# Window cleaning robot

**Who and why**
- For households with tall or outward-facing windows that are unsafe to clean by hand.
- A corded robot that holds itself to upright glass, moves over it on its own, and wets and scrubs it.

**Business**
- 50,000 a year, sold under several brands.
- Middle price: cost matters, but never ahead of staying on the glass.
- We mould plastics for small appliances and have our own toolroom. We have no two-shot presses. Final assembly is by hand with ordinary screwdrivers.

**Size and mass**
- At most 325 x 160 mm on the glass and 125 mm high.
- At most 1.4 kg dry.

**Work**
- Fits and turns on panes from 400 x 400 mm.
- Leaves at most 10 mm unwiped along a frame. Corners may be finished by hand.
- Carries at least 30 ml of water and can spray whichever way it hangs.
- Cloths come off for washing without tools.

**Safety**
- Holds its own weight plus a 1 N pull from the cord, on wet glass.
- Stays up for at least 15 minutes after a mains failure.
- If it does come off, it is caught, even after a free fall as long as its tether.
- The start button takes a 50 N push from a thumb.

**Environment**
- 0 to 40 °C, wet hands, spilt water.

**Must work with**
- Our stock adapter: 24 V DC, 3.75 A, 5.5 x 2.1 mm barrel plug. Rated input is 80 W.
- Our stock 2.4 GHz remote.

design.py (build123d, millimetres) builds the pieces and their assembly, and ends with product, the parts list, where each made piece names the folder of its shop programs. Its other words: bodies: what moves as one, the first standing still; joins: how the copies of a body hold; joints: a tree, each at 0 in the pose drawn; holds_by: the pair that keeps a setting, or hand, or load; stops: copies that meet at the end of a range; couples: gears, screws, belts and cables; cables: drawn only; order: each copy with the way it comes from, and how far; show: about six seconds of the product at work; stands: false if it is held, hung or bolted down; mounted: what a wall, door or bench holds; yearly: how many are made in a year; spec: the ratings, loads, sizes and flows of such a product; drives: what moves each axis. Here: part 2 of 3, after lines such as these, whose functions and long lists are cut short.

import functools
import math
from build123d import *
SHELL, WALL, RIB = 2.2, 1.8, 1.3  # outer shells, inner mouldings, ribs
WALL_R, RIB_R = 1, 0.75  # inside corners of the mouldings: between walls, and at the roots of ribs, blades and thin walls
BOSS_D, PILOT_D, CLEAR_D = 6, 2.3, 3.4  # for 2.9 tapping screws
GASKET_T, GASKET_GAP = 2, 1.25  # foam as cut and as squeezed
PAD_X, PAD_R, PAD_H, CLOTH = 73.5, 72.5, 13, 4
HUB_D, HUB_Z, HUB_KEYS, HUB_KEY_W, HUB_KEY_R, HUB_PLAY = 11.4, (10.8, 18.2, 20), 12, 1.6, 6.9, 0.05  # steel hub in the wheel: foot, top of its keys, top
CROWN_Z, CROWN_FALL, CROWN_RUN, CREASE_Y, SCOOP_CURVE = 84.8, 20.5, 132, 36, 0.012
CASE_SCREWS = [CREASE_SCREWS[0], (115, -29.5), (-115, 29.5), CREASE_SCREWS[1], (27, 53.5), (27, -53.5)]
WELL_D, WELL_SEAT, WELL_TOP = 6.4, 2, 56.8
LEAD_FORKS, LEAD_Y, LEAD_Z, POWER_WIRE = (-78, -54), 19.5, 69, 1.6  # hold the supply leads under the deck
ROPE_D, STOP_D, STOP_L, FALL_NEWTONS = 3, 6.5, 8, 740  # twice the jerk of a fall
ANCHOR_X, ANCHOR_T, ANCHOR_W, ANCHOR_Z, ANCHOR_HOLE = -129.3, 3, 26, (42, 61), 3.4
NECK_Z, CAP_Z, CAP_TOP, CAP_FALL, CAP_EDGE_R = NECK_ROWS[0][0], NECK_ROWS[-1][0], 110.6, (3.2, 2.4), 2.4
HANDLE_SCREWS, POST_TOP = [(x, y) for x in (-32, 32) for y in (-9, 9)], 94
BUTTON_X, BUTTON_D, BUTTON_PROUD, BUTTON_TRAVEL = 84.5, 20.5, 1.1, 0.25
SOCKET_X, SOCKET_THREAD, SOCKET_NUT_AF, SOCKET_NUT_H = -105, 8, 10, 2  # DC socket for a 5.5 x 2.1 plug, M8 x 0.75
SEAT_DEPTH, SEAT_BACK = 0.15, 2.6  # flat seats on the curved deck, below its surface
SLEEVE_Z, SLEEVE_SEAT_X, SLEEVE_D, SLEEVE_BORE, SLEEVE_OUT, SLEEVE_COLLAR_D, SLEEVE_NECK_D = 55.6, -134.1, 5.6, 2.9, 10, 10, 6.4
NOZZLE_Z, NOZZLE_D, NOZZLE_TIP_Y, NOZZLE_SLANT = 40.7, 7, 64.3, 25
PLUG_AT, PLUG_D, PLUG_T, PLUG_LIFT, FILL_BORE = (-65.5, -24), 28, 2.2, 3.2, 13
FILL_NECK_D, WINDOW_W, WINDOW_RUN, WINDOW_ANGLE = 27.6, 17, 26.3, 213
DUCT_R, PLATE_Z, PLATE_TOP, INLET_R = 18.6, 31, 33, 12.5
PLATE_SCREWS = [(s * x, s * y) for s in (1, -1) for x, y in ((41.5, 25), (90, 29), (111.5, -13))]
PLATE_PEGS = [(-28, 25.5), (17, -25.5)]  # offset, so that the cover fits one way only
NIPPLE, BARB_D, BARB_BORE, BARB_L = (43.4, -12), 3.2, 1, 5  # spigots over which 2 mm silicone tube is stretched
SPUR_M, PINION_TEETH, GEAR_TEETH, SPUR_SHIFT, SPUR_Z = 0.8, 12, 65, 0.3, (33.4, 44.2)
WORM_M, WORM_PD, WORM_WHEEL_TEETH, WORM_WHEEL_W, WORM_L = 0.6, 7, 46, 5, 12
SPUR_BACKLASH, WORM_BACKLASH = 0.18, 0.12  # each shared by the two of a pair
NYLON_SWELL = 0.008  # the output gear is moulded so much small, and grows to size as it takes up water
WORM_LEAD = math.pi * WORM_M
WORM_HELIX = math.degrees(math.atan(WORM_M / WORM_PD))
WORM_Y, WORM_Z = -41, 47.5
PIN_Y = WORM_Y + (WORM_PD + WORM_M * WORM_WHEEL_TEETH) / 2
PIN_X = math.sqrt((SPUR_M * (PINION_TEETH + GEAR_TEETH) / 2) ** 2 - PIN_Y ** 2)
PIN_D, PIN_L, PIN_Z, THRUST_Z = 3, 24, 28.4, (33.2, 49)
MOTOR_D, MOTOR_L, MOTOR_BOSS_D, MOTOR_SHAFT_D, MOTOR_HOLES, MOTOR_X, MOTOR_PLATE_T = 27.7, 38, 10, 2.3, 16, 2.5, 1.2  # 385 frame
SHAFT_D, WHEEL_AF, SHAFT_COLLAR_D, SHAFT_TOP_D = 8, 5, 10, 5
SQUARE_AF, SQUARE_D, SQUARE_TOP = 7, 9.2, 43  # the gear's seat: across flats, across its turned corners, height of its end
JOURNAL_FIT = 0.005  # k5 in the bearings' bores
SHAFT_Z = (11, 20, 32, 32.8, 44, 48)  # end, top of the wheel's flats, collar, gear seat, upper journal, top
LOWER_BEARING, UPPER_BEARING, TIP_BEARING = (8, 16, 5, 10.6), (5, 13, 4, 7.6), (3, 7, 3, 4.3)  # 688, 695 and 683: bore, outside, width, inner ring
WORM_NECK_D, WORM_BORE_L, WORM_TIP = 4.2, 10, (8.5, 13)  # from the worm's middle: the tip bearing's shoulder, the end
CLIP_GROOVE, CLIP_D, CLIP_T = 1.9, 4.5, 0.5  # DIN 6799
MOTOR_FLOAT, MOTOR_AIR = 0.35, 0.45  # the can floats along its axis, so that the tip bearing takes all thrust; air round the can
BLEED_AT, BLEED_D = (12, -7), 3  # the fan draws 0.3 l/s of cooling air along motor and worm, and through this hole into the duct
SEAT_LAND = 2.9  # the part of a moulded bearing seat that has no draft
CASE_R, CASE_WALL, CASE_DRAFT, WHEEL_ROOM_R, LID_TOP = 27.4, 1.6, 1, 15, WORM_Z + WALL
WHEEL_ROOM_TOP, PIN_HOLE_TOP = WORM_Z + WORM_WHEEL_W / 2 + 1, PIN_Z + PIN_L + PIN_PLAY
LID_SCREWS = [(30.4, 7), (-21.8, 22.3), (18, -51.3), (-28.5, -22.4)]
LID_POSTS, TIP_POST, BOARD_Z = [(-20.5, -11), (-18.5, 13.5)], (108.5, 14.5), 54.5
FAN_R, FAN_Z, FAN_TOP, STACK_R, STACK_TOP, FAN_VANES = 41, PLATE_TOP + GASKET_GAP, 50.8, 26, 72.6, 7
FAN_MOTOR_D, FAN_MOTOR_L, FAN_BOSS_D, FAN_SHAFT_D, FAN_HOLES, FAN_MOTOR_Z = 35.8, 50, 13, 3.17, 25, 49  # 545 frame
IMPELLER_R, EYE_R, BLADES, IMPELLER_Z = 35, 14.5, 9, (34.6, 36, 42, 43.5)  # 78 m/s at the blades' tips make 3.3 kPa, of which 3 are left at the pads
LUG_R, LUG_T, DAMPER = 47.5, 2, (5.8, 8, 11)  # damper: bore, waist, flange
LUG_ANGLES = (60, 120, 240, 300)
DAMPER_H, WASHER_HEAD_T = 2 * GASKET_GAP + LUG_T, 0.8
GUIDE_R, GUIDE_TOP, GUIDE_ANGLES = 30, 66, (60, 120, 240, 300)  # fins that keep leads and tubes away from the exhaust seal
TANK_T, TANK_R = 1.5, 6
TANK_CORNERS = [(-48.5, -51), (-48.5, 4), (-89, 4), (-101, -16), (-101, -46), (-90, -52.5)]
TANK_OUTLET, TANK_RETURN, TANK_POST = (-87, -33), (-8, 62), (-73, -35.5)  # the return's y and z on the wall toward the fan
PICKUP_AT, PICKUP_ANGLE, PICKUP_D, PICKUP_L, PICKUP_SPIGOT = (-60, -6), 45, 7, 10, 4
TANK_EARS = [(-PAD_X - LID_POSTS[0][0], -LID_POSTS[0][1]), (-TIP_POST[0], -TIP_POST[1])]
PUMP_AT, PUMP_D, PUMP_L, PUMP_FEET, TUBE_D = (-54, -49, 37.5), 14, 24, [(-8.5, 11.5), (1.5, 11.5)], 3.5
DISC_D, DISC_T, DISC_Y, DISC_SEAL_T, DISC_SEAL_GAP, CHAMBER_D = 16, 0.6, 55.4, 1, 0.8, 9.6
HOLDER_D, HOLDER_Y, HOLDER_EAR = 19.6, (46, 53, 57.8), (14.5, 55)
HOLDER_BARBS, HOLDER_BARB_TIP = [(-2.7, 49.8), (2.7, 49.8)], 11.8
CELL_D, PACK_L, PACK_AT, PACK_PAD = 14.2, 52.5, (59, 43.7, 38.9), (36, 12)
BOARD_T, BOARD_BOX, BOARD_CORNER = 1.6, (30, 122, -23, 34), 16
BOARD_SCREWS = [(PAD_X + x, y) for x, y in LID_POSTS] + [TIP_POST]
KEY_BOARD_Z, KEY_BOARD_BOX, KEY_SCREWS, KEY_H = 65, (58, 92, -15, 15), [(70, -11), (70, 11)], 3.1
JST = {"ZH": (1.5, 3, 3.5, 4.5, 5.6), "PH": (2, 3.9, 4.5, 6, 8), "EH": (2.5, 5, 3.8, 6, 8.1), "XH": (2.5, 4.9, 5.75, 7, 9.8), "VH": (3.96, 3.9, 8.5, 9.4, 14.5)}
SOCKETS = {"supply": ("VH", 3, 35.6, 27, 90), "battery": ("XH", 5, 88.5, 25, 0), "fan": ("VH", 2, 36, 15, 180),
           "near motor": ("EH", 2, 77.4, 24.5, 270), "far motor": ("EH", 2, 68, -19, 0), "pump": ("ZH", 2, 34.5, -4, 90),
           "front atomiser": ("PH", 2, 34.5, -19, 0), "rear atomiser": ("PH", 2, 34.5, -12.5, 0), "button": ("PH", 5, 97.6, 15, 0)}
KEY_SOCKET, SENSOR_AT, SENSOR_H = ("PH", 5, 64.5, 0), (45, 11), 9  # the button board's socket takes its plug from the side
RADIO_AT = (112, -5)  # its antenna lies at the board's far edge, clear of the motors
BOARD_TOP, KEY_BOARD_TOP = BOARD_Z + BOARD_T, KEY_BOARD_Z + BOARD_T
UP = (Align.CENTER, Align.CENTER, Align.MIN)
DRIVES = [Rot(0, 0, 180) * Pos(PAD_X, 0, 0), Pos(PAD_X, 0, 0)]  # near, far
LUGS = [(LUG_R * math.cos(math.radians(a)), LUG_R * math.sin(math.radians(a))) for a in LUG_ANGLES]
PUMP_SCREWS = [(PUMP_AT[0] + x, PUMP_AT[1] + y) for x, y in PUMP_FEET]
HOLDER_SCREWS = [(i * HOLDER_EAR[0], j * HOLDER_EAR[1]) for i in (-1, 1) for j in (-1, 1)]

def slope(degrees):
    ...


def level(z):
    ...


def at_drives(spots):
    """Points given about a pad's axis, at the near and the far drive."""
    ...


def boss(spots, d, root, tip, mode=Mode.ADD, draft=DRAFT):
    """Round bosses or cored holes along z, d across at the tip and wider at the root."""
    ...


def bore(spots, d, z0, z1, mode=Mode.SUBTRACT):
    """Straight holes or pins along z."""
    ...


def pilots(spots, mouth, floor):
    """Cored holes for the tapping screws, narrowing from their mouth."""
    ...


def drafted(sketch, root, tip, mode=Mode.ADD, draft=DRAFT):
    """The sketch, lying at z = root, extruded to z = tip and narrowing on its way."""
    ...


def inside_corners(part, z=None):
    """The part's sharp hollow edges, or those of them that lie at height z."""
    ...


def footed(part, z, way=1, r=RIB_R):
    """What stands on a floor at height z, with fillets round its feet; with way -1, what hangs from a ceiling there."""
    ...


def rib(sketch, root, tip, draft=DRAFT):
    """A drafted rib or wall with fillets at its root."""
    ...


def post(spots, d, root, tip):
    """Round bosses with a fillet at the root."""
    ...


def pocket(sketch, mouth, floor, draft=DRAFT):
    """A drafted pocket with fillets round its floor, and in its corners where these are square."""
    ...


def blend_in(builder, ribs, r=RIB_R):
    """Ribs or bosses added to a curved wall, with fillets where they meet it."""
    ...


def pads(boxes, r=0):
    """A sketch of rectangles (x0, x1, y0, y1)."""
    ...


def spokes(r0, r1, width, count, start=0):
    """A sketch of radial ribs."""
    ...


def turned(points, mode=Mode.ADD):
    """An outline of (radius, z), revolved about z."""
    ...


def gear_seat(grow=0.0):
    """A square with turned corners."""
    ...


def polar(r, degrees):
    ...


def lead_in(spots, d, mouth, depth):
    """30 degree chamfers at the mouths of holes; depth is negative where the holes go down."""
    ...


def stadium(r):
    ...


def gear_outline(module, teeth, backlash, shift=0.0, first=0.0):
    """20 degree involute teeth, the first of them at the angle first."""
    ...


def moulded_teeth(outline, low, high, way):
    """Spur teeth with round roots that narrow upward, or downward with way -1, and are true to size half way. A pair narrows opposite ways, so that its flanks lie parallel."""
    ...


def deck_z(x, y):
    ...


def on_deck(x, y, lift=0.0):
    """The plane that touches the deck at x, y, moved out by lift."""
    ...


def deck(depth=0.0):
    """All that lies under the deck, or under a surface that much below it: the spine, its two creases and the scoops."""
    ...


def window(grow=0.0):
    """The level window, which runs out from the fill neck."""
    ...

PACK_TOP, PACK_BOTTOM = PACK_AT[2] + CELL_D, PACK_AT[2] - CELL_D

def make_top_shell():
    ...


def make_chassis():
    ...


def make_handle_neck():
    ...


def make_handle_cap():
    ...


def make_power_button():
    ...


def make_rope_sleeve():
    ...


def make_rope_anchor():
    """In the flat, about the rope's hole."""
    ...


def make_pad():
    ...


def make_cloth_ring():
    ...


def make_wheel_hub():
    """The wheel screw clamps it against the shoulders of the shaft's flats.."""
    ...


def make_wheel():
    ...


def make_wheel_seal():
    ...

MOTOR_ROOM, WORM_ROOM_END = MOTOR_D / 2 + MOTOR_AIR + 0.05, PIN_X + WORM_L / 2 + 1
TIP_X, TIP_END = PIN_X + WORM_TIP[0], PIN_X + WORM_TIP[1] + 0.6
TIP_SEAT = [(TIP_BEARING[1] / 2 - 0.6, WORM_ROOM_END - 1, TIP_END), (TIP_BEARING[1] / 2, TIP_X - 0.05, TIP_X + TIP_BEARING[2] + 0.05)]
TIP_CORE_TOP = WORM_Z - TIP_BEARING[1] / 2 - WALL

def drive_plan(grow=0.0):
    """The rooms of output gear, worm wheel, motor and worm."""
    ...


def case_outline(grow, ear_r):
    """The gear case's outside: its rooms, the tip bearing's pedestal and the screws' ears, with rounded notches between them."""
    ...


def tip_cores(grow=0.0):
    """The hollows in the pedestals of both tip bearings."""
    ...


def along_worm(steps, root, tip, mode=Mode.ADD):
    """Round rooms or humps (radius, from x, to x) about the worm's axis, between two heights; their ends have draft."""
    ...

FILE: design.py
@functools.cache
def make_duct_cover():
    axes, pins, posts = at_drives([(0, 0)]), at_drives([(PIN_X, PIN_Y)]), [TIP_POST, TANK_EARS[1]]
    _, seat_d, seat_w, _ = LOWER_BEARING
    seat_z, rear, front = SHAFT_Z[2] - seat_w, MOTOR_X - MOTOR_L, MOTOR_X + MOTOR_PLATE_T + MOTOR_FLOAT
    foot = case_outline(CASE_WALL + 0.25, BOSS_D / 2 + 0.1)
    rim = offset(foot, 0.3)
    with BuildSketch(level(PLATE_Z)) as plate:
        add(stadium(DUCT_R + 5))
        Circle(FAN_R + 2)
        with Locations(*DRIVES):
            add(rim)
        with Locations(*LUGS):
            Circle(6)
        for x, y in PLATE_SCREWS + posts:
            inner = (math.copysign(min(abs(x) - 4, 92), x), y * 0.7)
            SlotCenterPoint(((x + inner[0]) / 2, (y + inner[1]) / 2), (x, y), 8)
    with BuildPart() as case:
        rib(foot, PLATE_TOP, WORM_Z, CASE_DRAFT)
        with BuildSketch(level(PLATE_Z)):
            offset(foot, RIB_R + 0.2)
        extrude(amount=PLATE_TOP - PLATE_Z)
        for outline in drive_plan()[:2]:
            pocket(outline, WORM_Z, PLATE_TOP, CASE_DRAFT)
        for outline in drive_plan()[2:] + [pads([(-10.8, 0, -CASE_R, 3 - CASE_R)])]:  # the last blunts the wall between gear and motor
            pocket(outline, WORM_Z, PLATE_TOP)
        along_worm(TIP_SEAT, WORM_Z + 1, PLATE_TOP, Mode.SUBTRACT)
        side = MOTOR_D / 2 + 1
        rib(pads([(x - 0.8, x + 0.8, WORM_Y - side, WORM_Y + side - 2.5) for x in (rear + 8, MOTOR_X - 6)]), PLATE_TOP, WORM_Z - 4)  # saddles
        with Locations(Plane((rear, WORM_Y, WORM_Z), z_dir=(1, 0, 0))):
            Cylinder(MOTOR_D / 2 + 0.03, MOTOR_L, align=UP, mode=Mode.SUBTRACT)
        drafted(pads([(front, front + 1.5, WORM_Y - side, WORM_Y + 11)]), PLATE_TOP, PLATE_TOP + 3)  # keeps the motor in its place
        drafted(pads([(rear - 4, rear + 1, WORM_Y - 11, WORM_Y + 11)]), WORM_Z + 1, WORM_Z - 5.5, Mode.SUBTRACT, 3)  # for the terminals
        pilots(LID_SCREWS, WORM_Z, PLATE_TOP)
    with BuildPart() as p:
        extrude(plate.sketch, PLATE_TOP - PLATE_Z)
        post(posts, BOSS_D, PLATE_TOP, BOARD_Z)
        post([(0, 0)], 2 * INLET_R + 3, PLATE_TOP, IMPELLER_Z[1])  # the inlet reaches into the impeller's eye
        rib(pads([(-55, 55, y - RIB / 2, y + RIB / 2) for y in (-INLET_R - 2.5, INLET_R + 2.5)]), PLATE_Z, PLATE_Z - 4)  # keep the plate flat on its gasket
        post(axes, seat_d + 4, PLATE_Z, seat_z - 1.8)
        post(LUGS, DAMPER[0], PLATE_Z, PLATE_Z - 3)
        add([place * case.part for place in DRIVES])
        extrude(Pos(0, 0, -10) * plate.sketch, BOARD_Z, mode=Mode.INTERSECT)  # the fillets run out at the plate's edge
        pocket(tip_cores(), PLATE_Z, TIP_CORE_TOP)
        boss(at_drives([BLEED_AT]), BLEED_D + 2.4, PLATE_Z, PLATE_Z - 1.5)  # a lip that keeps drops out of the hole
        boss(at_drives([BLEED_AT]), BLEED_D, PLATE_Z - 1.5, PLATE_TOP, Mode.SUBTRACT)
        bore(axes, seat_d - 0.08, seat_z, seat_z + SEAT_LAND)
        boss(axes, seat_d - 0.08, PLATE_TOP, seat_z + SEAT_LAND, Mode.SUBTRACT, 1.5)
        lead_in(axes, seat_d, PLATE_TOP, -0.6)
        bore(axes, seat_d - 2.6, seat_z - 2, seat_z)
        boss(pins, 6.4, PLATE_Z, PIN_Z - 1.5)
        boss(pins, 6.4, PLATE_TOP, THRUST_Z[0])
        bore(pins, PIN_D - 0.03, PIN_Z, THRUST_Z[0])
        lead_in(pins, PIN_D - 0.03, THRUST_Z[0], -0.5)
        boss(posts, 3.2, PLATE_Z, BOARD_Z - 10, Mode.SUBTRACT)
        pilots(posts, BOARD_Z, BOARD_Z - 10)
        boss(LUGS, DAMPER[0] - 0.1, PLATE_TOP, PLATE_TOP + DAMPER_H)
        pilots(LUGS, PLATE_TOP + DAMPER_H, PLATE_Z - 3)
        bore(PLATE_SCREWS, CLEAR_D, PLATE_Z, PLATE_TOP)
        boss(PLATE_PEGS, 2.9, PLATE_Z, PLATE_Z - 3)
        boss([(0, 0)], 2 * INLET_R, PLATE_Z, IMPELLER_Z[1], Mode.SUBTRACT, 6)
        boss([NIPPLE], 4.4, PLATE_TOP, BOARD_TOP)  # the vacuum sensor's spigot stands up through the main board
        drafted(Location(NIPPLE, math.degrees(math.atan2(-NIPPLE[1], PAD_X - NIPPLE[0]))) * pads([(0, 4.2, -1.5, 1.5)]), PLATE_TOP, WORM_Z - 1)
        boss([NIPPLE], BARB_D, BOARD_TOP, BOARD_TOP + BARB_L)
        boss([NIPPLE], 2.2, PLATE_Z, BOARD_Z, Mode.SUBTRACT)
        boss([NIPPLE], BARB_BORE, BOARD_Z, BOARD_TOP + BARB_L, Mode.SUBTRACT)
    return p.part


def drive_humps(grow):
    """The room over motor, worm, tip bearing and worm wheel, or the cover's outside round it."""
    low = WORM_Z + (0 if grow else -1)
    rooms = [(MOTOR_D / 2 + MOTOR_AIR, MOTOR_X - MOTOR_L - MOTOR_FLOAT, MOTOR_X + 4.3), (5.3, MOTOR_X, WORM_ROOM_END)]
    rooms += [(TIP_BEARING[1] / 2 + 0.15, PIN_X + 4, TIP_END)] if grow else TIP_SEAT
    humps = [(r + grow, x0 - grow, x1 + grow) for r, x0, x1 in rooms]
    with BuildPart() as wheel:
        boss([(PIN_X, PIN_Y)], 2 * (WHEEL_ROOM_R + grow - 0.3), low, WHEEL_ROOM_TOP + grow, draft=2)
        fillet(wheel.edges().sort_by(Axis.Z)[-1], RIB_R + grow)
    with BuildPart() as p:
        along_worm(humps[:1], low, WORM_Z + 20)
        fillet([e for e in p.edges() if (e @ 0.5).Z > low + 1], RIB_R + grow)
        along_worm(humps[1:], low, WORM_Z + 20)
        add(wheel.part)
    return p.part


@functools.cache
def make_drive_cover():
    _, seat_d, seat_w, _ = UPPER_BEARING
    o, pin, seat_top, rear = [(0, 0)], [(PIN_X, PIN_Y)], SHAFT_Z[4] + seat_w + 0.2, MOTOR_X - MOTOR_L
    with BuildPart() as spigot:  # centres the upper bearing over the lower
        turned([(CASE_R - 1.4, WORM_Z), (CASE_R - 1.4, WORM_Z - 2), (CASE_R - 0.4, WORM_Z - 2), (CASE_R - 0.06, WORM_Z - 1.5), (CASE_R - 0.06, WORM_Z)])
        split(bisect_by=Plane((0, -15, 0), z_dir=(-0.35, 1, 0)).offset(5))
    with BuildPart() as p:
        add(drive_humps(CASE_WALL))
        extrude(Pos(0, 0, WORM_Z) * case_outline(CASE_WALL + 2, 5), WALL, dir=(0, 0, 1))
        fillet(inside_corners(p.part).filter_by(lambda e: (e @ 0.5).Z > LID_TOP - 0.01), RIB_R)
        extrude(Pos(0, 0, WORM_Z) * case_outline(CASE_WALL + 0.2, 3.5), MOTOR_D, dir=(0, 0, 1), mode=Mode.INTERSECT)  # the fillets run out at the lid's edge
        add(spigot.part)
        drafted(spokes(seat_d / 2 + 1, CASE_R - 7, RIB, 4, 15), LID_TOP, LID_TOP + 1.4)
        post(LID_POSTS, BOSS_D, LID_TOP, BOARD_Z)
        boss(LID_POSTS, BOSS_D, WORM_Z, WORM_Z - 3)
        post(o, seat_d + 3.6, WORM_Z, SHAFT_Z[4] + 0.2)
        boss(o, seat_d + 2, LID_TOP, seat_top + 2.5)
        add(drive_humps(0), mode=Mode.SUBTRACT)
        drafted(pads([(rear + 6, MOTOR_X - 4, WORM_Y - 0.5, WORM_Y + 0.5)]), WORM_Z + MOTOR_ROOM, WORM_Z + MOTOR_D / 2 - 0.03, draft=30)  # crush rib that holds the can in its saddles
        boss(pin, 6.4, WHEEL_ROOM_TOP + 0.7, THRUST_Z[1] + 0.2)
        boss(pin, 6.4, WHEEL_ROOM_TOP + 0.7, PIN_HOLE_TOP + 1.1)
        lead_in(pin, PIN_D + 0.04, THRUST_Z[1], 0.6)
        bore(pin, PIN_D + 0.04, WORM_Z, PIN_HOLE_TOP)
        bore(o, seat_d + 0.02, seat_top - SEAT_LAND, seat_top)
        boss(o, seat_d + 0.02, SHAFT_Z[4], seat_top - SEAT_LAND, Mode.SUBTRACT, 12)
        bore(o, seat_d - 2.6, seat_top, seat_top + 0.7)
        bore(LID_SCREWS, CLEAR_D, WORM_Z, LID_TOP)
        pilots(LID_POSTS, BOARD_Z, WORM_Z - 1.7)
        drafted(pads([(rear - 4, rear + 1, WORM_Y - 11, WORM_Y + 11)]), WORM_Z - 1, WORM_Z + 5.5, Mode.SUBTRACT, 3)
    return p.part


@functools.cache
def make_output_shaft():
    end, flat_top, collar, seat, journal, top = SHAFT_Z
    big, corner, step, c = SHAFT_COLLAR_D / 2, SQUARE_D / 2, SQUARE_AF / 2 - 0.1, 0.3
    lower, small = (SHAFT_D + JOURNAL_FIT) / 2, (SHAFT_TOP_D + JOURNAL_FIT) / 2
    with BuildPart() as p:
        turned([(0, end), (lower - c, end), (lower, end + c), (lower, collar), (big, collar), (big, seat), (corner, seat), (corner, SQUARE_TOP - c), (corner - c, SQUARE_TOP), (step, SQUARE_TOP),
                (step, journal - c), (step - c, journal), (small, journal), (small, top - c), (small - c, top), (0, top)])
        for z0, z1, across, count in ((end, flat_top, WHEEL_AF, 2), (seat, journal, SQUARE_AF, 4)):
            with Locations((0, 0, z0)), PolarLocations(across / 2 + 2, count, 90):
                Box(4, SHAFT_COLLAR_D, z1 - z0, align=UP, mode=Mode.SUBTRACT)
        turned([(0, end), (1.5, end), (1.5, end + 7.5), (1.25, end + 7.5), (1.25, end + 10), (0, end + 10.45)], Mode.SUBTRACT)  # M3 for the wheel screw
    return p.part


MESH_ANGLE, GEAR_WAIST = math.degrees(math.atan2(PIN_Y, PIN_X)), (SHAFT_Z[3] + SQUARE_TOP) / 2


@functools.cache
def make_output_gear():
    low, high, o = SPUR_Z[0] + 0.3, SPUR_Z[1] - 0.3, [(0, 0)]
    mid, rim, hub = (low + high) / 2, SPUR_M * GEAR_TEETH / 2 - 3.6, 6.6
    with BuildPart() as p:
        add(moulded_teeth(gear_outline(SPUR_M * (1 - NYLON_SWELL), GEAR_TEETH, SPUR_BACKLASH, -SPUR_SHIFT, MESH_ANGLE + 180 / GEAR_TEETH), low, high, 1))
        for z, web in ((low, mid - 1), (high, mid + 1)):
            turned([(hub, z), (rim, z), (rim - 0.3, web), (hub + 0.3, web)], Mode.SUBTRACT)
            drafted(spokes(hub - 1, rim + 1, RIB + 0.2, 6), web, z + math.copysign(1.2, mid - z))
        boss(o, 2 * hub - 0.1, low, SHAFT_Z[3])
        bore(o, 2 * hub + 1, SQUARE_TOP, high)  # the hub stays clear of the upper bearing
        for end in (SHAFT_Z[3], SQUARE_TOP):  # tightest in the middle, where two core pins meet
            drafted(gear_seat(), end, GEAR_WAIST, Mode.SUBTRACT)
        drafted(gear_seat(0.3), SHAFT_Z[3], SHAFT_Z[3] + 0.6, Mode.SUBTRACT, 30)
    return p.part


@functools.cache
def make_worm_wheel(teeth=True):
    """The helical wheel with the pinion under it; without teeth it is the moulded blank, whose bore is only cored."""
    low, high, pitch_r = WORM_Z - WORM_WHEEL_W / 2, WORM_Z + WORM_WHEEL_W / 2, WORM_M * WORM_WHEEL_TEETH / 2
    twist = math.degrees(WORM_WHEEL_W * slope(WORM_HELIX) / pitch_r)
    with BuildPart() as p:
        if teeth:
            add(Solid.make_loft([(Pos(0, 0, z) * gear_outline(WORM_M, WORM_WHEEL_TEETH, WORM_BACKLASH, 0, -90 + a)).outer_wire() for z, a in ((low, -twist / 2), (high, twist / 2))], ruled=True))
        else:
            bore([(0, 0)], 2 * (pitch_r + WORM_M), low, high, Mode.ADD)
        add(moulded_teeth(gear_outline(SPUR_M, PINION_TEETH, SPUR_BACKLASH, SPUR_SHIFT, MESH_ANGLE + 180), *SPUR_Z, -1))
        boss([(0, 0)], 6.4, SPUR_Z[0], THRUST_Z[0], draft=3)
        boss([(0, 0)], SPUR_M * (PINION_TEETH + 3), low, SPUR_Z[1], draft=3)
        boss([(0, 0)], 2 * pitch_r - 5.6, high, low + 1.6, Mode.SUBTRACT, 3)
        boss([(0, 0)], 6, low, THRUST_Z[1])
        bore([(0, 0)], PIN_D + 0.1, *THRUST_Z) if teeth else boss([(0, 0)], PIN_D - 0.6, *THRUST_Z[::-1], Mode.SUBTRACT)
        lead_in([(0, 0)], PIN_D - 0.6, THRUST_Z[0], 1)
    return p.part


@functools.cache
def make_worm():
    """Single start, right hand, about z; at z = 0 its groove faces +x. The motor's shaft is pressed in to the end of the reamed bore."""
    r, root = WORM_PD / 2 + WORM_M, WORM_PD / 2 - 1.25 * WORM_M
    (shoulder, end), neck, journal, mouth, hole = WORM_TIP, WORM_NECK_D / 2, (TIP_BEARING[0] + JOURNAL_FIT) / 2, -WORM_L / 2, MOTOR_SHAFT_D / 2 - 0.01
    clip, floor, drill = shoulder + TIP_BEARING[2], mouth + WORM_BORE_L, hole - 0.09
    half = lambda radius: (WORM_LEAD + WORM_BACKLASH) / 4 + (radius - WORM_PD / 2) * slope(20)
    with BuildPart() as groove:
        with BuildSketch(Plane.XZ):
            Polygon((root, -half(root)), (r + 0.2, -half(r + 0.2)), (r + 0.2, half(r + 0.2)), (root, half(root)), align=None)
        sweep(path=Edge.make_helix(WORM_LEAD, WORM_LEAD, WORM_PD / 2), is_frenet=True)
    with BuildPart() as p:
        Cylinder(r, WORM_L, rotation=(0, 0, 100))
        for k in range(-5, 5):
            add(Pos(0, 0, k * WORM_LEAD) * groove.part, mode=Mode.SUBTRACT, clean=False)
        turned([(0, -mouth), (neck, -mouth), (neck, shoulder), (journal, shoulder), (journal, clip), (CLIP_GROOVE / 2, clip), (CLIP_GROOVE / 2, clip + CLIP_T + 0.05),
                (journal, clip + CLIP_T + 0.05), (journal, end - 0.3), (journal - 0.3, end), (0, end)])
        turned([(0, mouth), (hole + 0.35, mouth), (hole, mouth + 0.35), (hole, floor), (drill, floor), (drill, floor + 0.6), (0, floor + 0.6 + drill / slope(59))], Mode.SUBTRACT)
    return p.part


MOTOR_PLATE_R, MOTOR_PLATE_FOOT = MOTOR_D / 2 - 0.15, WORM_Z - PLATE_TOP - 0.05


@functools.cache
def make_motor_plate():
    """Its square foot stands on the gear case's floor and takes the motor's torque."""
    with BuildPart() as p:
        with BuildSketch() as s:
            Circle(MOTOR_PLATE_R)
            Rectangle(2 * MOTOR_PLATE_R, MOTOR_PLATE_FOOT, align=(Align.CENTER, Align.MAX))
            fillet(s.vertices().group_by(Axis.Y)[0], 1)
            Circle(MOTOR_BOSS_D / 2 + 0.05, mode=Mode.SUBTRACT)
            with GridLocations(0, MOTOR_HOLES, 1, 2):
                Circle(1.4, mode=Mode.SUBTRACT)
        extrude(amount=MOTOR_PLATE_T)
    return p.part


# ---------------------------------------------------------------- fan
def return_vanes():
    """They are swept into the impeller's swirl, turn it inward and carry the motor."""
    with BuildSketch() as one:
        SlotArc(Edge.make_three_point_arc(polar(FAN_MOTOR_D / 2 - 1.8, 0), polar(28, -14), polar(FAN_R, -42)), 1.7)
        Circle(FAN_R - 1.9, mode=Mode.INTERSECT)
    with BuildSketch() as s:
        with PolarLocations(0, FAN_VANES, 12):
            add(one.sketch)
    return s.sketch


@functools.cache
def make_fan_housing():
    o, plate_r, mount, throat_r = [(0, 0)], FAN_MOTOR_D / 2 - 1.5, FAN_MOTOR_Z - 2, STACK_R - WALL - 0.1
    with BuildPart() as vanes:
        drafted(return_vanes(), FAN_MOTOR_Z, IMPELLER_Z[3] + 1.2)
    with BuildPart() as vane_roots:
        add(footed(vanes.part, FAN_MOTOR_Z, -1))
        bore(o, 2 * (FAN_R - 2.5), FAN_Z, FAN_TOP, Mode.INTERSECT)
        bore(o, 2 * throat_r, FAN_Z, FAN_TOP)
    with BuildPart() as p:
        with BuildSketch(Plane.XZ) as s:
            Polygon((FAN_R, FAN_Z), (FAN_R - 0.4, FAN_TOP), (STACK_R + 0.25, FAN_TOP), (STACK_R, STACK_TOP), (STACK_R - WALL + 0.15, STACK_TOP), (throat_r, FAN_TOP - WALL),
                    (FAN_R - 0.4 - WALL, FAN_TOP - WALL), (FAN_R - WALL, FAN_Z), align=None)
            for r, z, radius in ((FAN_R - 0.4, FAN_TOP, 5), (FAN_R - 0.4 - WALL, FAN_TOP - WALL, 5 - WALL)):
                fillet(s.vertices().sort_by_distance((r, z, 0))[0], radius)
        revolve(axis=Axis.Z)
        for angle in GUIDE_ANGLES:
            drafted(spokes(STACK_R - 0.7, GUIDE_R, RIB + 0.2, 1, angle), FAN_TOP, GUIDE_TOP)
        fillet([e for e in inside_corners(p.part) if (e @ 0.5).Z < GUIDE_TOP - 1], RIB_R)
        with BuildSketch(level(FAN_Z)):
            for angle in LUG_ANGLES:
                with Locations(Rot(0, 0, angle)):
                    add(pads([(FAN_R - 1.7, LUG_R + 4.5, -6.5, 6.5)], 0.8))
                    with Locations((LUG_R + 5, 0)):
                        SlotCenterToCenter(10, DAMPER[1], mode=Mode.SUBTRACT)
        extrude(amount=LUG_T)
        fillet(inside_corners(p.part, FAN_Z + LUG_T), RIB_R)
        bore(o, 2 * plate_r, mount, FAN_MOTOR_Z, Mode.ADD)
        add(vanes.part)
        add(vane_roots.part)
        bore(o, FAN_BOSS_D + 0.06, mount, FAN_MOTOR_Z)
        bore([(0, -FAN_HOLES / 2), (0, FAN_HOLES / 2)], CLEAR_D, mount, FAN_MOTOR_Z)
        notch = pads([(STACK_R - 4, STACK_R + 2, -1.15 * POWER_WIRE, 1.15 * POWER_WIRE)])
        drafted(notch, STACK_TOP + 0.5, STACK_TOP - POWER_WIRE, Mode.SUBTRACT, 1)  # the motor's leads fill this notch, and the exhaust seal closes over them
    return p.part


def blade_sections():
    """Backward-curved blades."""
    with BuildSketch() as one:
        SlotArc(Edge.make_three_point_arc(polar(EYE_R + 1, 0), polar(24.5, -32), polar(IMPELLER_R - 1, -56)), 1.3)
    with BuildSketch() as s:
        with PolarLocations(0, BLADES):
            add(one.sketch)
    return s.sketch


@functools.cache
def make_impeller():
    """The shaft is pressed in to the floor of its bore. The rotor is then balanced; the dimples of that are left out"""
    _, low, disc, top = IMPELLER_Z
    with BuildPart() as p:
        turned([(0, low - 0.3), (2.4, low - 0.3), (3.3, low + 1), (3.6, disc - 1), (4.6, disc), (IMPELLER_R + 2, disc), (IMPELLER_R + 2, top), (0, top)])
        drafted(blade_sections(), disc, low)
        fillet(inside_corners(p.part, disc), RIB_R)
        bore([(0, 0)], 2 * IMPELLER_R, low - 1, top, Mode.INTERSECT)  # the fillets run out at the rim
        bore([(0, 0)], FAN_SHAFT_D - 0.03, low + 1, top)
        lead_in([(0, 0)], FAN_SHAFT_D - 0.03, top, -0.6)
    return p.part


@functools.cache
def make_impeller_shroud():
    low, top = IMPELLER_Z[:2]
    with BuildPart() as p:  # the rim centres it on the blades' tips for welding
        turned([(EYE_R, low), (IMPELLER_R + 1, low), (IMPELLER_R + 1, top + 0.6), (IMPELLER_R - 0.1, top + 0.6), (IMPELLER_R - 0.3, top), (EYE_R, top)])
    return p.part


def flat_ring(r0, r1, thickness):
    with BuildPart() as p:
        with BuildSketch():
            Circle(r1)
            Circle(r0, mode=Mode.SUBTRACT)
        extrude(amount=thickness)
    return p.part


FAN_GASKET, EXHAUST_SEAL, DUCT_GASKET = (FAN_R - 3.9, FAN_R - 0.5), (STACK_R - 3, STACK_R + 1.5), (DUCT_R - 1.5, DUCT_R + 2.7)


def make_fan_gasket():
    return flat_ring(*FAN_GASKET, GASKET_T)


def make_exhaust_seal():
    return flat_ring(*EXHAUST_SEAL, GASKET_T)


def make_duct_gasket():
    with BuildPart() as p:
        with BuildSketch():
            add(stadium(DUCT_GASKET[1]))
            add(stadium(DUCT_GASKET[0]), mode=Mode.SUBTRACT)
        extrude(amount=GASKET_T)
    return p.part


def make_battery_pad():
    with BuildPart() as p:
        with BuildSketch():
            RectangleRounded(*PACK_PAD, 2)
        extrude(amount=GASKET_T)
    return p.part


# ---------------------------------------------------------------- spray system
def tank_plan(grow=0.0):
    with BuildSketch() as s:
        Polygon(*TANK_CORNERS, align=None)
        fillet(s.vertices(), TANK_R)
        if grow:
            offset(amount=grow)
    return s.sketch


def round_top(part, r):
    """A fillet all round the edge of the faces that look up."""
    edges = [e for f in part.faces() if f.normal_at().Z > 0.3 for e in f.edges()]
    fillet([e for e in edges if edges.count(e) == 1], r)


def tank_body(inset):
    """The tank's outside, which follows the deck and rises through it as level window and fill neck, or the room that much inside it."""
    low, high = BOARD_Z + TANK_T - bool(inset), CROWN_Z + 2
    with BuildPart() as pane:
        drafted(window(0.1 - inset), low + 3, high, draft=0.5)
        add(deck(inset), mode=Mode.INTERSECT)
        if inset:
            round_top(pane.part, RIB_R)
    with BuildPart() as neck:
        boss([PLUG_AT], FILL_NECK_D - 0.3 - 2 * inset, low + 3, high, draft=1)
        split(bisect_by=on_deck(*PLUG_AT, PLUG_LIFT - inset), keep=Keep.BOTTOM)
        if inset:
            round_top(neck.part, RIB_R)
    with BuildPart() as p:
        drafted(tank_plan(-inset), low, high, draft=1)
        add(deck(SHELL + 0.7 + inset), mode=Mode.INTERSECT)
        round_top(p.part, TANK_T - inset / 2)
        if inset:
            add([pane.part, neck.part])
        else:  # these fillets stay clear of the deck
            blend_in(p, neck.part, 0.6)
            add(pane.part)
    return p.part


@functools.cache
def make_tank():
    top = deck_z(*PLUG_AT)
    with BuildPart() as mouth:
        boss([PLUG_AT], FILL_BORE + 2.6, top + 6, top - 2, draft=2)
        split(bisect_by=on_deck(*PLUG_AT, PLUG_LIFT - 0.5), keep=Keep.BOTTOM)
    with BuildPart() as p:
        add(tank_body(0))
        add(tank_body(TANK_T), mode=Mode.SUBTRACT)
        blend_in(p, mouth.part)
        boss([PLUG_AT], FILL_BORE, top + 6, top - 2, Mode.SUBTRACT, 1.2)
        with Locations(Plane((TANK_CORNERS[0][0] - 0.5, *TANK_RETURN), z_dir=(1, 0, 0))):  # spigot of the return
            Cone(BARB_D / 2 + 0.06, BARB_D / 2, BARB_L + 0.5, align=UP)
            Cone(BARB_BORE / 2 - 0.04, BARB_BORE / 2 + 0.07, 2 * (BARB_L + 0.5), mode=Mode.SUBTRACT)
    return p.part


@functools.cache
def make_tank_floor():
    top = BOARD_Z + TANK_T
    with BuildPart() as p:
        with BuildSketch(level(BOARD_Z)):
            add(tank_plan())
            for (x, y), (dx, dy) in zip(TANK_EARS, ((-2, -5), (5, -2))):
                SlotCenterPoint((x + dx, y + dy), (x, y), 8)
        extrude(amount=TANK_T)
        drafted(tank_plan(-TANK_T - 0.1), top, top + 1.5, draft=3)  # tongue of the welded seam
        drafted(tank_plan(-TANK_T - 1.3), top + 1.5, top, Mode.SUBTRACT, 3)
        boss([TANK_OUTLET], BARB_D, BOARD_Z, BOARD_Z - BARB_L)
        boss([TANK_OUTLET], BARB_D, top, top + PICKUP_SPIGOT)
        boss([TANK_OUTLET], BARB_BORE, top + PICKUP_SPIGOT, BOARD_Z - BARB_L, Mode.SUBTRACT, 0.5)
        boss(PUMP_SCREWS, BOSS_D - 0.4, BOARD_Z, PUMP_AT[2] + 1)  # the pump hangs under the tank
        pilots(PUMP_SCREWS, PUMP_AT[2] + 1, BOARD_Z)
        bore(TANK_EARS, CLEAR_D, BOARD_Z, top)
    return p.part


def plug_face(lift=0.0):
    """The fill neck's top, about the plug's own origin, x toward the pull tab."""
    seat = on_deck(*PLUG_AT, PLUG_LIFT + lift)
    way = Vector(math.cos(math.radians(WINDOW_ANGLE)), math.sin(math.radians(WINDOW_ANGLE)))
    return Plane(seat.origin - Vector(*PLUG_AT, deck_z(*PLUG_AT)), x_dir=way - seat.z_dir * way.dot(seat.z_dir), z_dir=seat.z_dir)


@functools.cache
def make_fill_plug():
    r, bore_r = PLUG_D / 2, FILL_BORE / 2
    with BuildPart() as stem:  # drawn 0.35 a side over the bore that it seals
        turned([(bore_r - 1.8, 6), (bore_r + 0.47, 6), (bore_r + 0.38, -1.5), (bore_r - 0.5, -3), (bore_r - 1.6, -3)])
        split(bisect_by=plug_face(0.5), keep=Keep.BOTTOM)
    with BuildPart() as p:
        with BuildSketch(plug_face()):
            Circle(r)
        extrude(amount=PLUG_T)
        fillet(p.faces().sort_by(Axis.Z)[-1].edges(), 1)
        with BuildSketch(plug_face(0.1)) as tabs:
            Polygon((r - 5, -10.5), (r + 7, -7.6), (r + 7, 7.6), (r - 5, 10.5), align=None)
            fillet(tabs.vertices().group_by(Axis.X)[-1], 4)
            Polygon((3 - r, 5), (3 - r, -5), (-r - 6.5, 0), align=None)
            fillet(tabs.vertices().sort_by(Axis.X)[0], 1.9)
        extrude(amount=1.1)
        add(stem.part)
        with Locations(plug_face(PLUG_T - 0.6)):
            Cone(0.7, 1.5, 0.7, align=UP, mode=Mode.SUBTRACT)  # dimple of the breather; its knife slit is left out
    return p.part


SEAL_SEATS = (DISC_Y - DISC_T / 2 - DISC_SEAL_GAP, DISC_Y + DISC_T / 2 + DISC_SEAL_GAP)


@functools.cache
def make_atomiser_holder():
    """About the nozzle's axis, which is y. The water runs in by one spigot, past the disc and out by the other.."""
    back, step, front = HOLDER_Y
    with BuildPart() as p:
        with BuildSketch():
            Polygon((0, back - 0.15), (CHAMBER_D / 2 + 1.6, back), (CHAMBER_D / 2 + 1.6, step - 0.1), (HOLDER_D / 2, step), (HOLDER_D / 2, front), (0, front), align=None)
        revolve(axis=Axis.Y)
        with BuildSketch(level(-1)):
            for s in (-1, 1):
                with Locations((s * HOLDER_EAR[0], HOLDER_EAR[1])):
                    Circle(3.2)
                add(pads([(*sorted((s * HOLDER_EAR[0], s * (HOLDER_D / 2 - 1))), step + 0.2, front - 0.2)]))
        extrude(amount=2)
        boss(HOLDER_BARBS, BARB_D, 1, HOLDER_BARB_TIP)
        boss(HOLDER_BARBS, BARB_BORE, HOLDER_BARB_TIP, 3, Mode.SUBTRACT)
        with BuildSketch():
            Polygon((0, back + 1.6), (CHAMBER_D / 2 - 0.1, back + 1.6), (CHAMBER_D / 2, SEAL_SEATS[0]), (DISC_D / 2 + 0.2, SEAL_SEATS[0]), (DISC_D / 2 + 0.25, front), (0, front), align=None)
        revolve(axis=Axis.Y, mode=Mode.SUBTRACT)
        with Locations((0, DISC_Y - 0.6, 0)):
            Box(2.4, 4, HOLDER_D + 2, align=(Align.CENTER, Align.MIN, Align.CENTER), mode=Mode.SUBTRACT)  # for the disc's leads
        bore([(s * HOLDER_EAR[0], HOLDER_EAR[1]) for s in (-1, 1)], CLEAR_D, -1, 1)
    return p.part


def nozzle_mouth():
    """The plane of the mouth, which looks toward the glass."""
    return Plane((0, 0, NOZZLE_TIP_Y - HOLDER_Y[2]), x_dir=(1, 0, 0), z_dir=(0, slope(NOZZLE_SLANT), 1))

@functools.cache
def make_nozzle():
    """About z, which points out of the body."""
    seat, tip, r = SEAL_SEATS[1] - HOLDER_Y[2], NOZZLE_TIP_Y - HOLDER_Y[2] + 2, NOZZLE_D / 2
    with BuildPart() as p:
        turned([(CHAMBER_D / 2 + 0.2, seat), (DISC_D / 2 + 0.15, seat), (DISC_D / 2 + 0.18, 0), (HOLDER_D / 2, 0), (HOLDER_D / 2, 1.2), (r, 1.2), (r - 0.1, tip),
                (r - 1.15, tip), (r - 1, 0), (CHAMBER_D / 2, 0)])
        split(bisect_by=nozzle_mouth(), keep=Keep.BOTTOM)
        fillet(p.faces().sort_by(Axis.Z)[-1].outer_wire().edges(), 0.45)
        drafted(pads([(-1.1, 1.1, DISC_D / 2, HOLDER_D / 2 - 0.2)]), 0, -1)  # key in the holder's lower slot
    return p.part


DISC_SEAL = (CHAMBER_D / 2, DISC_D / 2 + 0.05)


def make_atomiser_seal():
    return flat_ring(*DISC_SEAL, DISC_SEAL_T)


# ---------------------------------------------------------------- boards
TUBE_HOLE_D, BOARD_HOLE_D = 5, 3.2


def make_main_board():
    x0, x1, y0, y1 = BOARD_BOX
    with BuildPart() as p:
        with BuildSketch() as s:
            Polygon((x0, y0), (x1 - 8, y0), (x1, y0 + 8), (x1, y1 - BOARD_CORNER), (x1 - 1.5 * BOARD_CORNER, y1), (x0, y1), align=None)
            fillet(s.vertices(), 2)
            with Locations(*BOARD_SCREWS):
                Circle(BOARD_HOLE_D / 2, mode=Mode.SUBTRACT)
            with Locations(NIPPLE):
                Circle(TUBE_HOLE_D / 2, mode=Mode.SUBTRACT)
            for family, poles, x, y, angle in (SOCKETS["supply"], SOCKETS["fan"]):
                with Locations(Location((x, y), angle)), GridLocations(JST[family][0], 0, poles, 1):
                    Circle(0.85, mode=Mode.SUBTRACT)
        extrude(amount=BOARD_T)
    return p.part


def make_button_board():
    with BuildPart() as p:
        with BuildSketch():
            add(pads([KEY_BOARD_BOX], 2))
            with Locations(*KEY_SCREWS):
                Circle(BOARD_HOLE_D / 2, mode=Mode.SUBTRACT)
        extrude(amount=BOARD_T)
    return p.part


# ---------------------------------------------------------------- bought parts
def make_screw(d, length, head_d, head_h, point=0.35):
    with BuildPart() as p:
        turned([(0, -length), (max(d / 2 - point, 0.3), -length), (d / 2, point - length), (d / 2, 0), (head_d / 2, 0), (head_d / 2, head_h / 2), (0.3 * head_d, head_h), (0, head_h)])
        with Locations((0, 0, head_h)), PolarLocations(0, 2, 0, 180):
            Box(d, 0.6, head_h, mode=Mode.SUBTRACT)
    return p.part


def make_washer_head_screw(d, length, washer_d, point):
    with BuildPart() as p:
        add(make_screw(d, length, 5.5, 2.4, point))
        bore([(0, 0)], washer_d, 0, WASHER_HEAD_T, Mode.ADD)
    return p.part


def make_clip():
    with BuildPart() as p:
        with BuildSketch():
            Circle(CLIP_D / 2)
            Circle(CLIP_GROOVE / 2, mode=Mode.SUBTRACT)
            Polygon((0, 0), (0.6, -0.8), (CLIP_D / 2, -1.1), (CLIP_D / 2, 1.1), (0.6, 0.8), align=None, mode=Mode.SUBTRACT)
        extrude(amount=CLIP_T)
    return p.part


def make_rope():
    """Its stop stands on z = 0."""
    with BuildPart() as p:  # the 4.5 m beyond the sleeve, with the snap hook, are left off
        bore([(0, 0)], STOP_D, 0, STOP_L, Mode.ADD)
        bore([(0, 0)], ROPE_D, SLEEVE_SEAT_X - SLEEVE_OUT + 2 - ANCHOR_X - ANCHOR_T, 0, Mode.ADD)
    return p.part


def make_pin():
    with BuildPart() as p:
        Cylinder(PIN_D / 2, PIN_L, align=UP)
        chamfer(p.edges().filter_by(GeomType.CIRCLE), 0.3)
    return p.part


def make_bearing(sizes):
    """Inner and outer ring."""
    # balls, races and the 2RS seals, which also shut the duct, are left out
    d, outside, width, shoulder = sizes
    return flat_ring(d / 2, shoulder / 2, width), flat_ring(shoulder / 2 + 0.2, outside / 2, width)


def make_motor(d, length, boss_d, boss_h, shaft_d, holes, thread, terminals):
    """The can: its face at z = 0, the shaft toward +z, tapped holes on y and terminals on x."""
    with BuildPart() as p:
        turned([(0, boss_h), (boss_d / 2, boss_h), (boss_d / 2, 0), (d / 2 - 0.8, 0), (d / 2, -0.8), (d / 2, -length), (boss_d / 2 - 0.5, -length), (boss_d / 2 - 1, -length - 3), (0, -length - 3)])
        bore([(0, 0)], shaft_d + 0.06, -length - 3, boss_h)
        turned([(0, -6), (0.32 * d + 0.4, -6), (0.32 * d + 0.4, 9 - length), (0, 9 - length)], Mode.SUBTRACT)
        bore([(0, -holes / 2), (0, holes / 2)], thread, -5, 0)
        with Locations((0, 0, -length - 1.5)), GridLocations(terminals, 0, 2, 1):
            Box(0.5, 2.8, 3)
        with Locations((0, 0, -length)), PolarLocations(0.33 * d, 4, 45):
            Box(2, 0.2 * d, 3, mode=Mode.SUBTRACT)  # cooling slots
    return p.part


def make_rotor(d, length, shaft_d, out):
    with BuildPart() as p:
        turned([(0, out), (shaft_d / 2 - 0.2, out), (shaft_d / 2, out - 0.2), (shaft_d / 2, -6.1), (0.32 * d, -6.1), (0.32 * d, 9.1 - length), (shaft_d / 2, 9.1 - length), (shaft_d / 2, -length - 3), (0, -length - 3)])
    return p.part


def make_damper():
    (r0, r1, r2), low = (d / 2 for d in DAMPER), GASKET_GAP
    with BuildPart() as p:
        turned([(r0, 0), (r2, 0), (r2, low), (r1, low), (r1, low + LUG_T), (r2, low + LUG_T), (r2, DAMPER_H), (r0, DAMPER_H)])
    return p.part


def make_battery():
    """Four 14500 cells, two by two, in shrink film."""
    with BuildPart() as p:
        with BuildSketch(Plane.YZ):
            RectangleRounded(2 * CELL_D, 2 * CELL_D, CELL_D / 2)
        extrude(amount=PACK_L / 2, both=True)
        fillet(p.faces().filter_by(Axis.X).edges(), 1)
    return p.part


def make_pump():
    with BuildPart() as p:
        with Locations(Plane.YZ):
            Cylinder(PUMP_D / 2, PUMP_L)
            Cylinder(BARB_D / 2, PUMP_L + 2 * BARB_L)
            Cylinder(BARB_BORE / 2, PUMP_L + 2 * BARB_L, mode=Mode.SUBTRACT)
        with BuildSketch(level(-1)):
            add(pads([(-PUMP_L / 2, 5, 4, 15)], 3))
            with Locations(*PUMP_FEET):
                Circle(CLEAR_D / 2, mode=Mode.SUBTRACT)
        extrude(amount=2)
    return p.part


def make_pickup():
    """Its spigot points to -x."""
    with BuildPart() as p:
        with Locations(Plane.YZ):
            Cylinder(PICKUP_D / 2, PICKUP_L)
            Cylinder(BARB_D / 2, PICKUP_L / 2 + PICKUP_SPIGOT, align=(Align.CENTER, Align.CENTER, Align.MAX))
            Cylinder(BARB_BORE / 2, 2 * PICKUP_L, mode=Mode.SUBTRACT)
    return p.part


SOCKET_DEPTH = 13


def make_dc_socket():
    """z = 0 is the deck's underside."""
    top = SEAT_BACK - SEAT_DEPTH + SOCKET_NUT_H + 0.2
    with BuildPart() as p:
        turned([(1, top - 1), (1, top - 9.5), (2.85, top - 9.5), (2.85, top), (SOCKET_THREAD / 2, top), (SOCKET_THREAD / 2, 0), (5, 0), (5, -7), (4.2, -9), (0, -9), (0, top - 1)])
        with Locations((0, 0, -9)), GridLocations(5, 0, 2, 1):
            Box(0.5, 2.5, 2 * (SOCKET_DEPTH - 10))
    return p.part


def make_socket_nut():
    with BuildPart() as p:
        with BuildSketch():
            RegularPolygon(SOCKET_NUT_AF / 2, 6, major_radius=False, rotation=0)
        extrude(amount=SOCKET_NUT_H)
        with BuildSketch(Plane.XZ):  # domed on top
            with BuildLine():
                Polyline((SOCKET_THREAD / 2, SOCKET_NUT_H), (SOCKET_THREAD / 2, 0), (6, 0), (6, 0.5))
                TangentArc((SOCKET_THREAD / 2, SOCKET_NUT_H), (6, 0.5), tangent=(1, 0))
            make_face()
        revolve(axis=Axis.Z, mode=Mode.INTERSECT)
    return p.part


def make_pressure_sensor():
    with BuildPart() as p:
        Box(7, 7, 3.5, align=UP)
        Cylinder(BARB_D / 2, SENSOR_H, align=UP)
        bore([(0, 0)], BARB_BORE, 2, SENSOR_H)
    return p.part


def make_radio():
    """A small board with its parts at one end and a printed antenna at the other, toward +x."""
    with BuildPart() as p:
        Box(18, 12, 0.8, align=UP)
        with Locations((-3, 0, 0)):
            Box(10, 10, 2.4, align=UP)
    return p.part


def make_atomiser_disc():
    with BuildPart() as p:
        Cylinder(DISC_D / 2, DISC_T)
    return p.part


def make_key_switch():
    """Body and plunger of a 6 x 6 tactile switch."""
    with BuildPart() as body:
        Box(6, 6, KEY_H - 0.7, align=UP)
        bore([(0, 0)], 3.1, KEY_H - 1.5 - BUTTON_TRAVEL, KEY_H)
    with BuildPart() as plunger:
        bore([(0, 0)], 3, KEY_H - 1.5, KEY_H, Mode.ADD)
    return body.part, plunger.part


@functools.cache
def make_connector(family, poles):
    """A JST socket and its plug, keyed by a rib and held by friction."""
    pitch, ends, width, height, mated = JST[family]
    length = pitch * (poles - 1) + ends
    with BuildPart() as plug:
        with Locations((0, 0, 1.5)):
            Box(length - 1.2, width - 1.2, mated - 1.5, align=UP)
        with Locations((0, width / 2 - 0.6, 2.5)):
            Box(1.2, 1.2, mated - 2.5, align=UP)
        with Locations((0, 0, mated)), GridLocations(pitch, 0, poles, 1):
            Box(0.8 * pitch, 0.8 * pitch, 3, mode=Mode.SUBTRACT)
    with BuildPart() as socket:
        Box(length, width, height, align=UP)
        with Locations((0, 0, 1.5)):
            Box(length - 1.24, width - 1.24, height, align=UP, mode=Mode.SUBTRACT)
        with Locations((0, width / 2 - 0.6, 2.5)):
            Box(1.3, 1.3, height, align=UP, mode=Mode.SUBTRACT)
    return socket.part, plug.part


# ---------------------------------------------------------------- places
DOWN = Rot(180, 0, 0)
MOTOR_AT = Plane((MOTOR_X, WORM_Y, WORM_Z), x_dir=(0, 1, 0), z_dir=(1, 0, 0)).location
FAN_MOTOR_AT = Pos(0, 0, FAN_MOTOR_Z) * DOWN
WORM_AT = MOTOR_AT * Pos(0, 0, PIN_X - MOTOR_X)
SPRAYS = [Pos(0, 0, NOZZLE_Z) * Rot(0, 0, 180), Pos(0, 0, NOZZLE_Z)]  # front, rear
ANCHOR_AT = Plane((ANCHOR_X, 0, SLEEVE_Z), x_dir=(0, 1, 0), z_dir=(1, 0, 0)).location
PICKUP_PLACE = Pos(*PICKUP_AT, BOARD_Z + TANK_T + PICKUP_D / 2) * Rot(0, 0, PICKUP_ANGLE)
OUTWARD = Rot(-90, 0, 0)
SOCKET_AT = on_deck(SOCKET_X, 0, -SEAT_BACK).location
SOCKET_PLACES = {name: Pos(x, y, BOARD_TOP) * Rot(0, 0, angle) for name, (_, _, x, y, angle) in SOCKETS.items()}
KEY_SOCKET_AT = Plane((*KEY_SOCKET[2:], KEY_BOARD_TOP + JST["PH"][2] / 2), x_dir=(0, -1, 0), z_dir=(-1, 0, 0)).location
MOTOR_TERMINALS, FAN_TERMINALS = 16, 27


def connectors(family, poles):
    """Where the sockets of one size stand."""
    return [SOCKET_PLACES[name] for name, s in SOCKETS.items() if s[:2] == (family, poles)] + [KEY_SOCKET_AT] * (KEY_SOCKET[:2] == (family, poles))


def standing(spots, z):
    return [Pos(x, y, z) for x, y in spots]


if __name__ == "__main__":
    tapping, long_tapping = make_screw(2.9, 9.5, 5.5, 2.4, 2.3), make_screw(2.9, 22, 5.5, 2.4, 2.3)
    m3, m25 = make_screw(3, 6, 5.6, 2.4), make_screw(2.5, 4, 5, 2.1)
    wheel_screw, fan_screw = make_washer_head_screw(3, 6, 7.5, 0.35), make_washer_head_screw(2.9, 9.5, DAMPER[2], 2.3)
    tip_inner, tip_outer = make_bearing(TIP_BEARING)
    lower_inner, lower_outer = make_bearing(LOWER_BEARING)
    upper_inner, upper_outer = make_bearing(UPPER_BEARING)
    motor, rotor = make_motor(MOTOR_D, MOTOR_L, MOTOR_BOSS_D, 2.5, MOTOR_SHAFT_D, MOTOR_HOLES, 2.5, MOTOR_TERMINALS), make_rotor(MOTOR_D, MOTOR_L, MOTOR_SHAFT_D, PIN_X - MOTOR_X - WORM_L / 2 + WORM_BORE_L + 0.1)
    fan_motor = make_motor(FAN_MOTOR_D, FAN_MOTOR_L, FAN_BOSS_D, 4.5, FAN_SHAFT_D, FAN_HOLES, 3, FAN_TERMINALS)
    fan_rotor = make_rotor(FAN_MOTOR_D, FAN_MOTOR_L, FAN_SHAFT_D, FAN_MOTOR_Z - IMPELLER_Z[1] - 1)
    key_body, key_plunger = make_key_switch()
    clip, pin, damper, seal, atomiser, battery_pad = make_clip(), make_pin(), make_damper(), make_atomiser_seal(), make_atomiser_disc(), make_battery_pad()
    assembly = Compound(children=[
        make_chassis(),  # Chassis-1
        make_top_shell(),  # Top shell-1
        make_handle_neck(),  # Handle neck-1
        make_handle_cap(),  # Handle cap-1
        Pos(BUTTON_X, 0, deck_z(BUTTON_X, 0)) * make_power_button(),  # Power button-1
        Plane((SLEEVE_SEAT_X, 0, SLEEVE_Z), z_dir=(-1, 0, 0)).location * make_rope_sleeve(),  # Rope sleeve-1
        ANCHOR_AT * make_rope_anchor(),  # Rope anchor-1
        ANCHOR_AT * Pos(0, 0, ANCHOR_T) * make_rope(),  # Safety rope-1
        SOCKET_AT * make_dc_socket(),  # DC socket-1
        on_deck(SOCKET_X, 0, -SEAT_DEPTH).location * make_socket_nut(),  # Socket nut-1
        *[d * make_pad() for d in DRIVES],  # Pad
        *[d * make_cloth_ring() for d in DRIVES],  # Cloth ring
        *[d * make_wheel() for d in DRIVES],  # Wheel
        *[d * make_wheel_hub() for d in DRIVES],  # Wheel hub
        *[d * make_wheel_seal() for d in DRIVES],  # Wheel seal
        *[d * Pos(0, 0, HUB_Z[0]) * DOWN * wheel_screw for d in DRIVES],  # Wheel screw
        Pos(0, 0, PLATE_Z - GASKET_T) * make_duct_gasket(),  # Duct gasket-1
        make_duct_cover(),  # Duct cover-1
        *[d * make_drive_cover() for d in DRIVES],  # Drive cover
        *[d * make_output_shaft() for d in DRIVES],  # Output shaft
        *[d * make_output_gear() for d in DRIVES],  # Output gear
        *[d * Pos(0, 0, SHAFT_Z[2] - LOWER_BEARING[2]) * lower_inner for d in DRIVES],  # Lower bearing inner ring
        *[d * Pos(0, 0, SHAFT_Z[2] - LOWER_BEARING[2]) * lower_outer for d in DRIVES],  # Lower bearing outer ring
        *[d * Pos(0, 0, SHAFT_Z[4]) * upper_inner for d in DRIVES],  # Upper bearing inner ring
        *[d * Pos(0, 0, SHAFT_Z[4]) * upper_outer for d in DRIVES],  # Upper bearing outer ring
        *[d * Pos(PIN_X, PIN_Y, PIN_Z) * pin for d in DRIVES],  # Gear pin
        *[d * Pos(PIN_X, PIN_Y, 0) * make_worm_wheel() for d in DRIVES],  # Worm wheel
        *[d * WORM_AT * make_worm() for d in DRIVES],  # Worm
        *[d * WORM_AT * Pos(0, 0, WORM_TIP[0]) * tip_inner for d in DRIVES],  # Tip bearing inner ring
        *[d * WORM_AT * Pos(0, 0, WORM_TIP[0]) * tip_outer for d in DRIVES],  # Tip bearing outer ring
        *[d * WORM_AT * Pos(0, 0, WORM_TIP[0] + TIP_BEARING[2] + 0.02) * clip for d in DRIVES],  # Worm clip
        *[d * MOTOR_AT * motor for d in DRIVES],  # Drive motor
        *[d * MOTOR_AT * rotor for d in DRIVES],  # Drive rotor
        *[d * MOTOR_AT * make_motor_plate() for d in DRIVES],  # Motor plate
        *[d * MOTOR_AT * Pos(0, s * MOTOR_HOLES / 2, MOTOR_PLATE_T) * m25 for d in DRIVES for s in (-1, 1)],  # Drive motor screw
        Pos(0, 0, PLATE_TOP) * make_fan_gasket(),  # Fan gasket-1
        make_fan_housing(),  # Fan housing-1
        FAN_MOTOR_AT * fan_motor,  # Fan motor-1
        FAN_MOTOR_AT * fan_rotor,  # Fan rotor-1
        *[FAN_MOTOR_AT * Pos(0, s * FAN_HOLES / 2, 2) * m3 for s in (-1, 1)],  # Fan motor screw
        make_impeller(),  # Impeller-1
        make_impeller_shroud(),  # Impeller shroud-1
        *[p * damper for p in standing(LUGS, PLATE_TOP)],  # Fan damper
        Pos(0, 0, STACK_TOP) * make_exhaust_seal(),  # Exhaust seal-1
        make_tank(),  # Water tank-1
        make_tank_floor(),  # Tank floor-1
        Pos(*PLUG_AT, deck_z(*PLUG_AT)) * make_fill_plug(),  # Fill plug-1
        Pos(*PUMP_AT) * make_pump(),  # Water pump-1
        PICKUP_PLACE * make_pickup(),  # Pickup weight-1
        *[s * make_atomiser_holder() for s in SPRAYS],  # Atomiser holder
        *[s * Pos(0, DISC_Y, 0) * OUTWARD * atomiser for s in SPRAYS],  # Atomiser disc
        *[s * Pos(0, DISC_Y + k * (DISC_T + DISC_SEAL_GAP) / 2 - DISC_SEAL_T / 2, 0) * OUTWARD * seal for s in SPRAYS for k in (-1, 1)],  # Atomiser seal
        *[s * Pos(0, HOLDER_Y[2], 0) * OUTWARD * make_nozzle() for s in SPRAYS],  # Nozzle
        Pos(*PACK_AT) * make_battery(),  # Battery-1
        *[Pos(*PACK_AT[:2], z) * battery_pad for z in (PACK_BOTTOM - GASKET_T, PACK_TOP)],  # Battery pad
        Pos(0, 0, BOARD_Z) * make_main_board(),  # Main board-1
        Pos(*SENSOR_AT, BOARD_TOP) * make_pressure_sensor(),  # Pressure sensor-1
        Pos(*RADIO_AT, BOARD_TOP) * make_radio(),  # Radio-1
        Pos(0, 0, KEY_BOARD_Z) * make_button_board(),  # Button board-1
        Pos(BUTTON_X, 0, KEY_BOARD_TOP) * key_body,  # Key switch-1
        Pos(BUTTON_X, 0, KEY_BOARD_TOP) * key_plunger,  # Key plunger-1
        SOCKET_PLACES["supply"] * make_connector("VH", 3)[0],  # Supply socket-1
        SOCKET_PLACES["supply"] * make_connector("VH", 3)[1],  # Supply plug-1
        SOCKET_PLACES["fan"] * make_connector("VH", 2)[0],  # Fan socket-1
        SOCKET_PLACES["fan"] * make_connector("VH", 2)[1],  # Fan plug-1
        *[p * make_connector("XH", 5)[0] for p in connectors("XH", 5)],  # Battery socket
        *[p * make_connector("XH", 5)[1] for p in connectors("XH", 5)],  # Battery plug
        *[p * make_connector("EH", 2)[0] for p in connectors("EH", 2)],  # Motor socket
        *[p * make_connector("EH", 2)[1] for p in connectors("EH", 2)],  # Motor plug
        SOCKET_PLACES["pump"] * make_connector("ZH", 2)[0],  # Pump socket-1
        SOCKET_PLACES["pump"] * make_connector("ZH", 2)[1],  # Pump plug-1
        *[p * make_connector("PH", 2)[0] for p in connectors("PH", 2)],  # Load socket
        *[p * make_connector("PH", 2)[1] for p in connectors("PH", 2)],  # Load plug
        *[p * make_connector("PH", 5)[0] for p in connectors("PH", 5)],  # Signal socket
        *[p * make_connector("PH", 5)[1] for p in connectors("PH", 5)],  # Signal plug
        *[p * tapping for p in standing(PLATE_SCREWS, PLATE_TOP)],  # Duct screw
        *[p * tapping for p in standing(at_drives(LID_SCREWS), LID_TOP)],  # Drive cover screw
        *[p * fan_screw for p in standing(LUGS, PLATE_TOP + DAMPER_H)],  # Fan screw
        *[p * tapping for p in standing(HOLDER_SCREWS, NOZZLE_Z + 1)],  # Holder screw
        *[p * DOWN * tapping for p in standing(PUMP_SCREWS, PUMP_AT[2] - 1)],  # Pump screw
        *[p * tapping for p in standing(TANK_EARS, BOARD_Z + TANK_T)],  # Tank screw
        *[p * tapping for p in standing(BOARD_SCREWS, BOARD_TOP)],  # Board screw
        *[p * DOWN * tapping for p in standing(KEY_SCREWS, KEY_BOARD_Z)],  # Button board screw
        *[p * DOWN * long_tapping for p in standing(HANDLE_SCREWS, NECK_Z - 2)],  # Handle screw
        *[p * DOWN * tapping for p in standing(CASE_SCREWS, WELL_TOP - WELL_SEAT)],  # Case screw
    ])
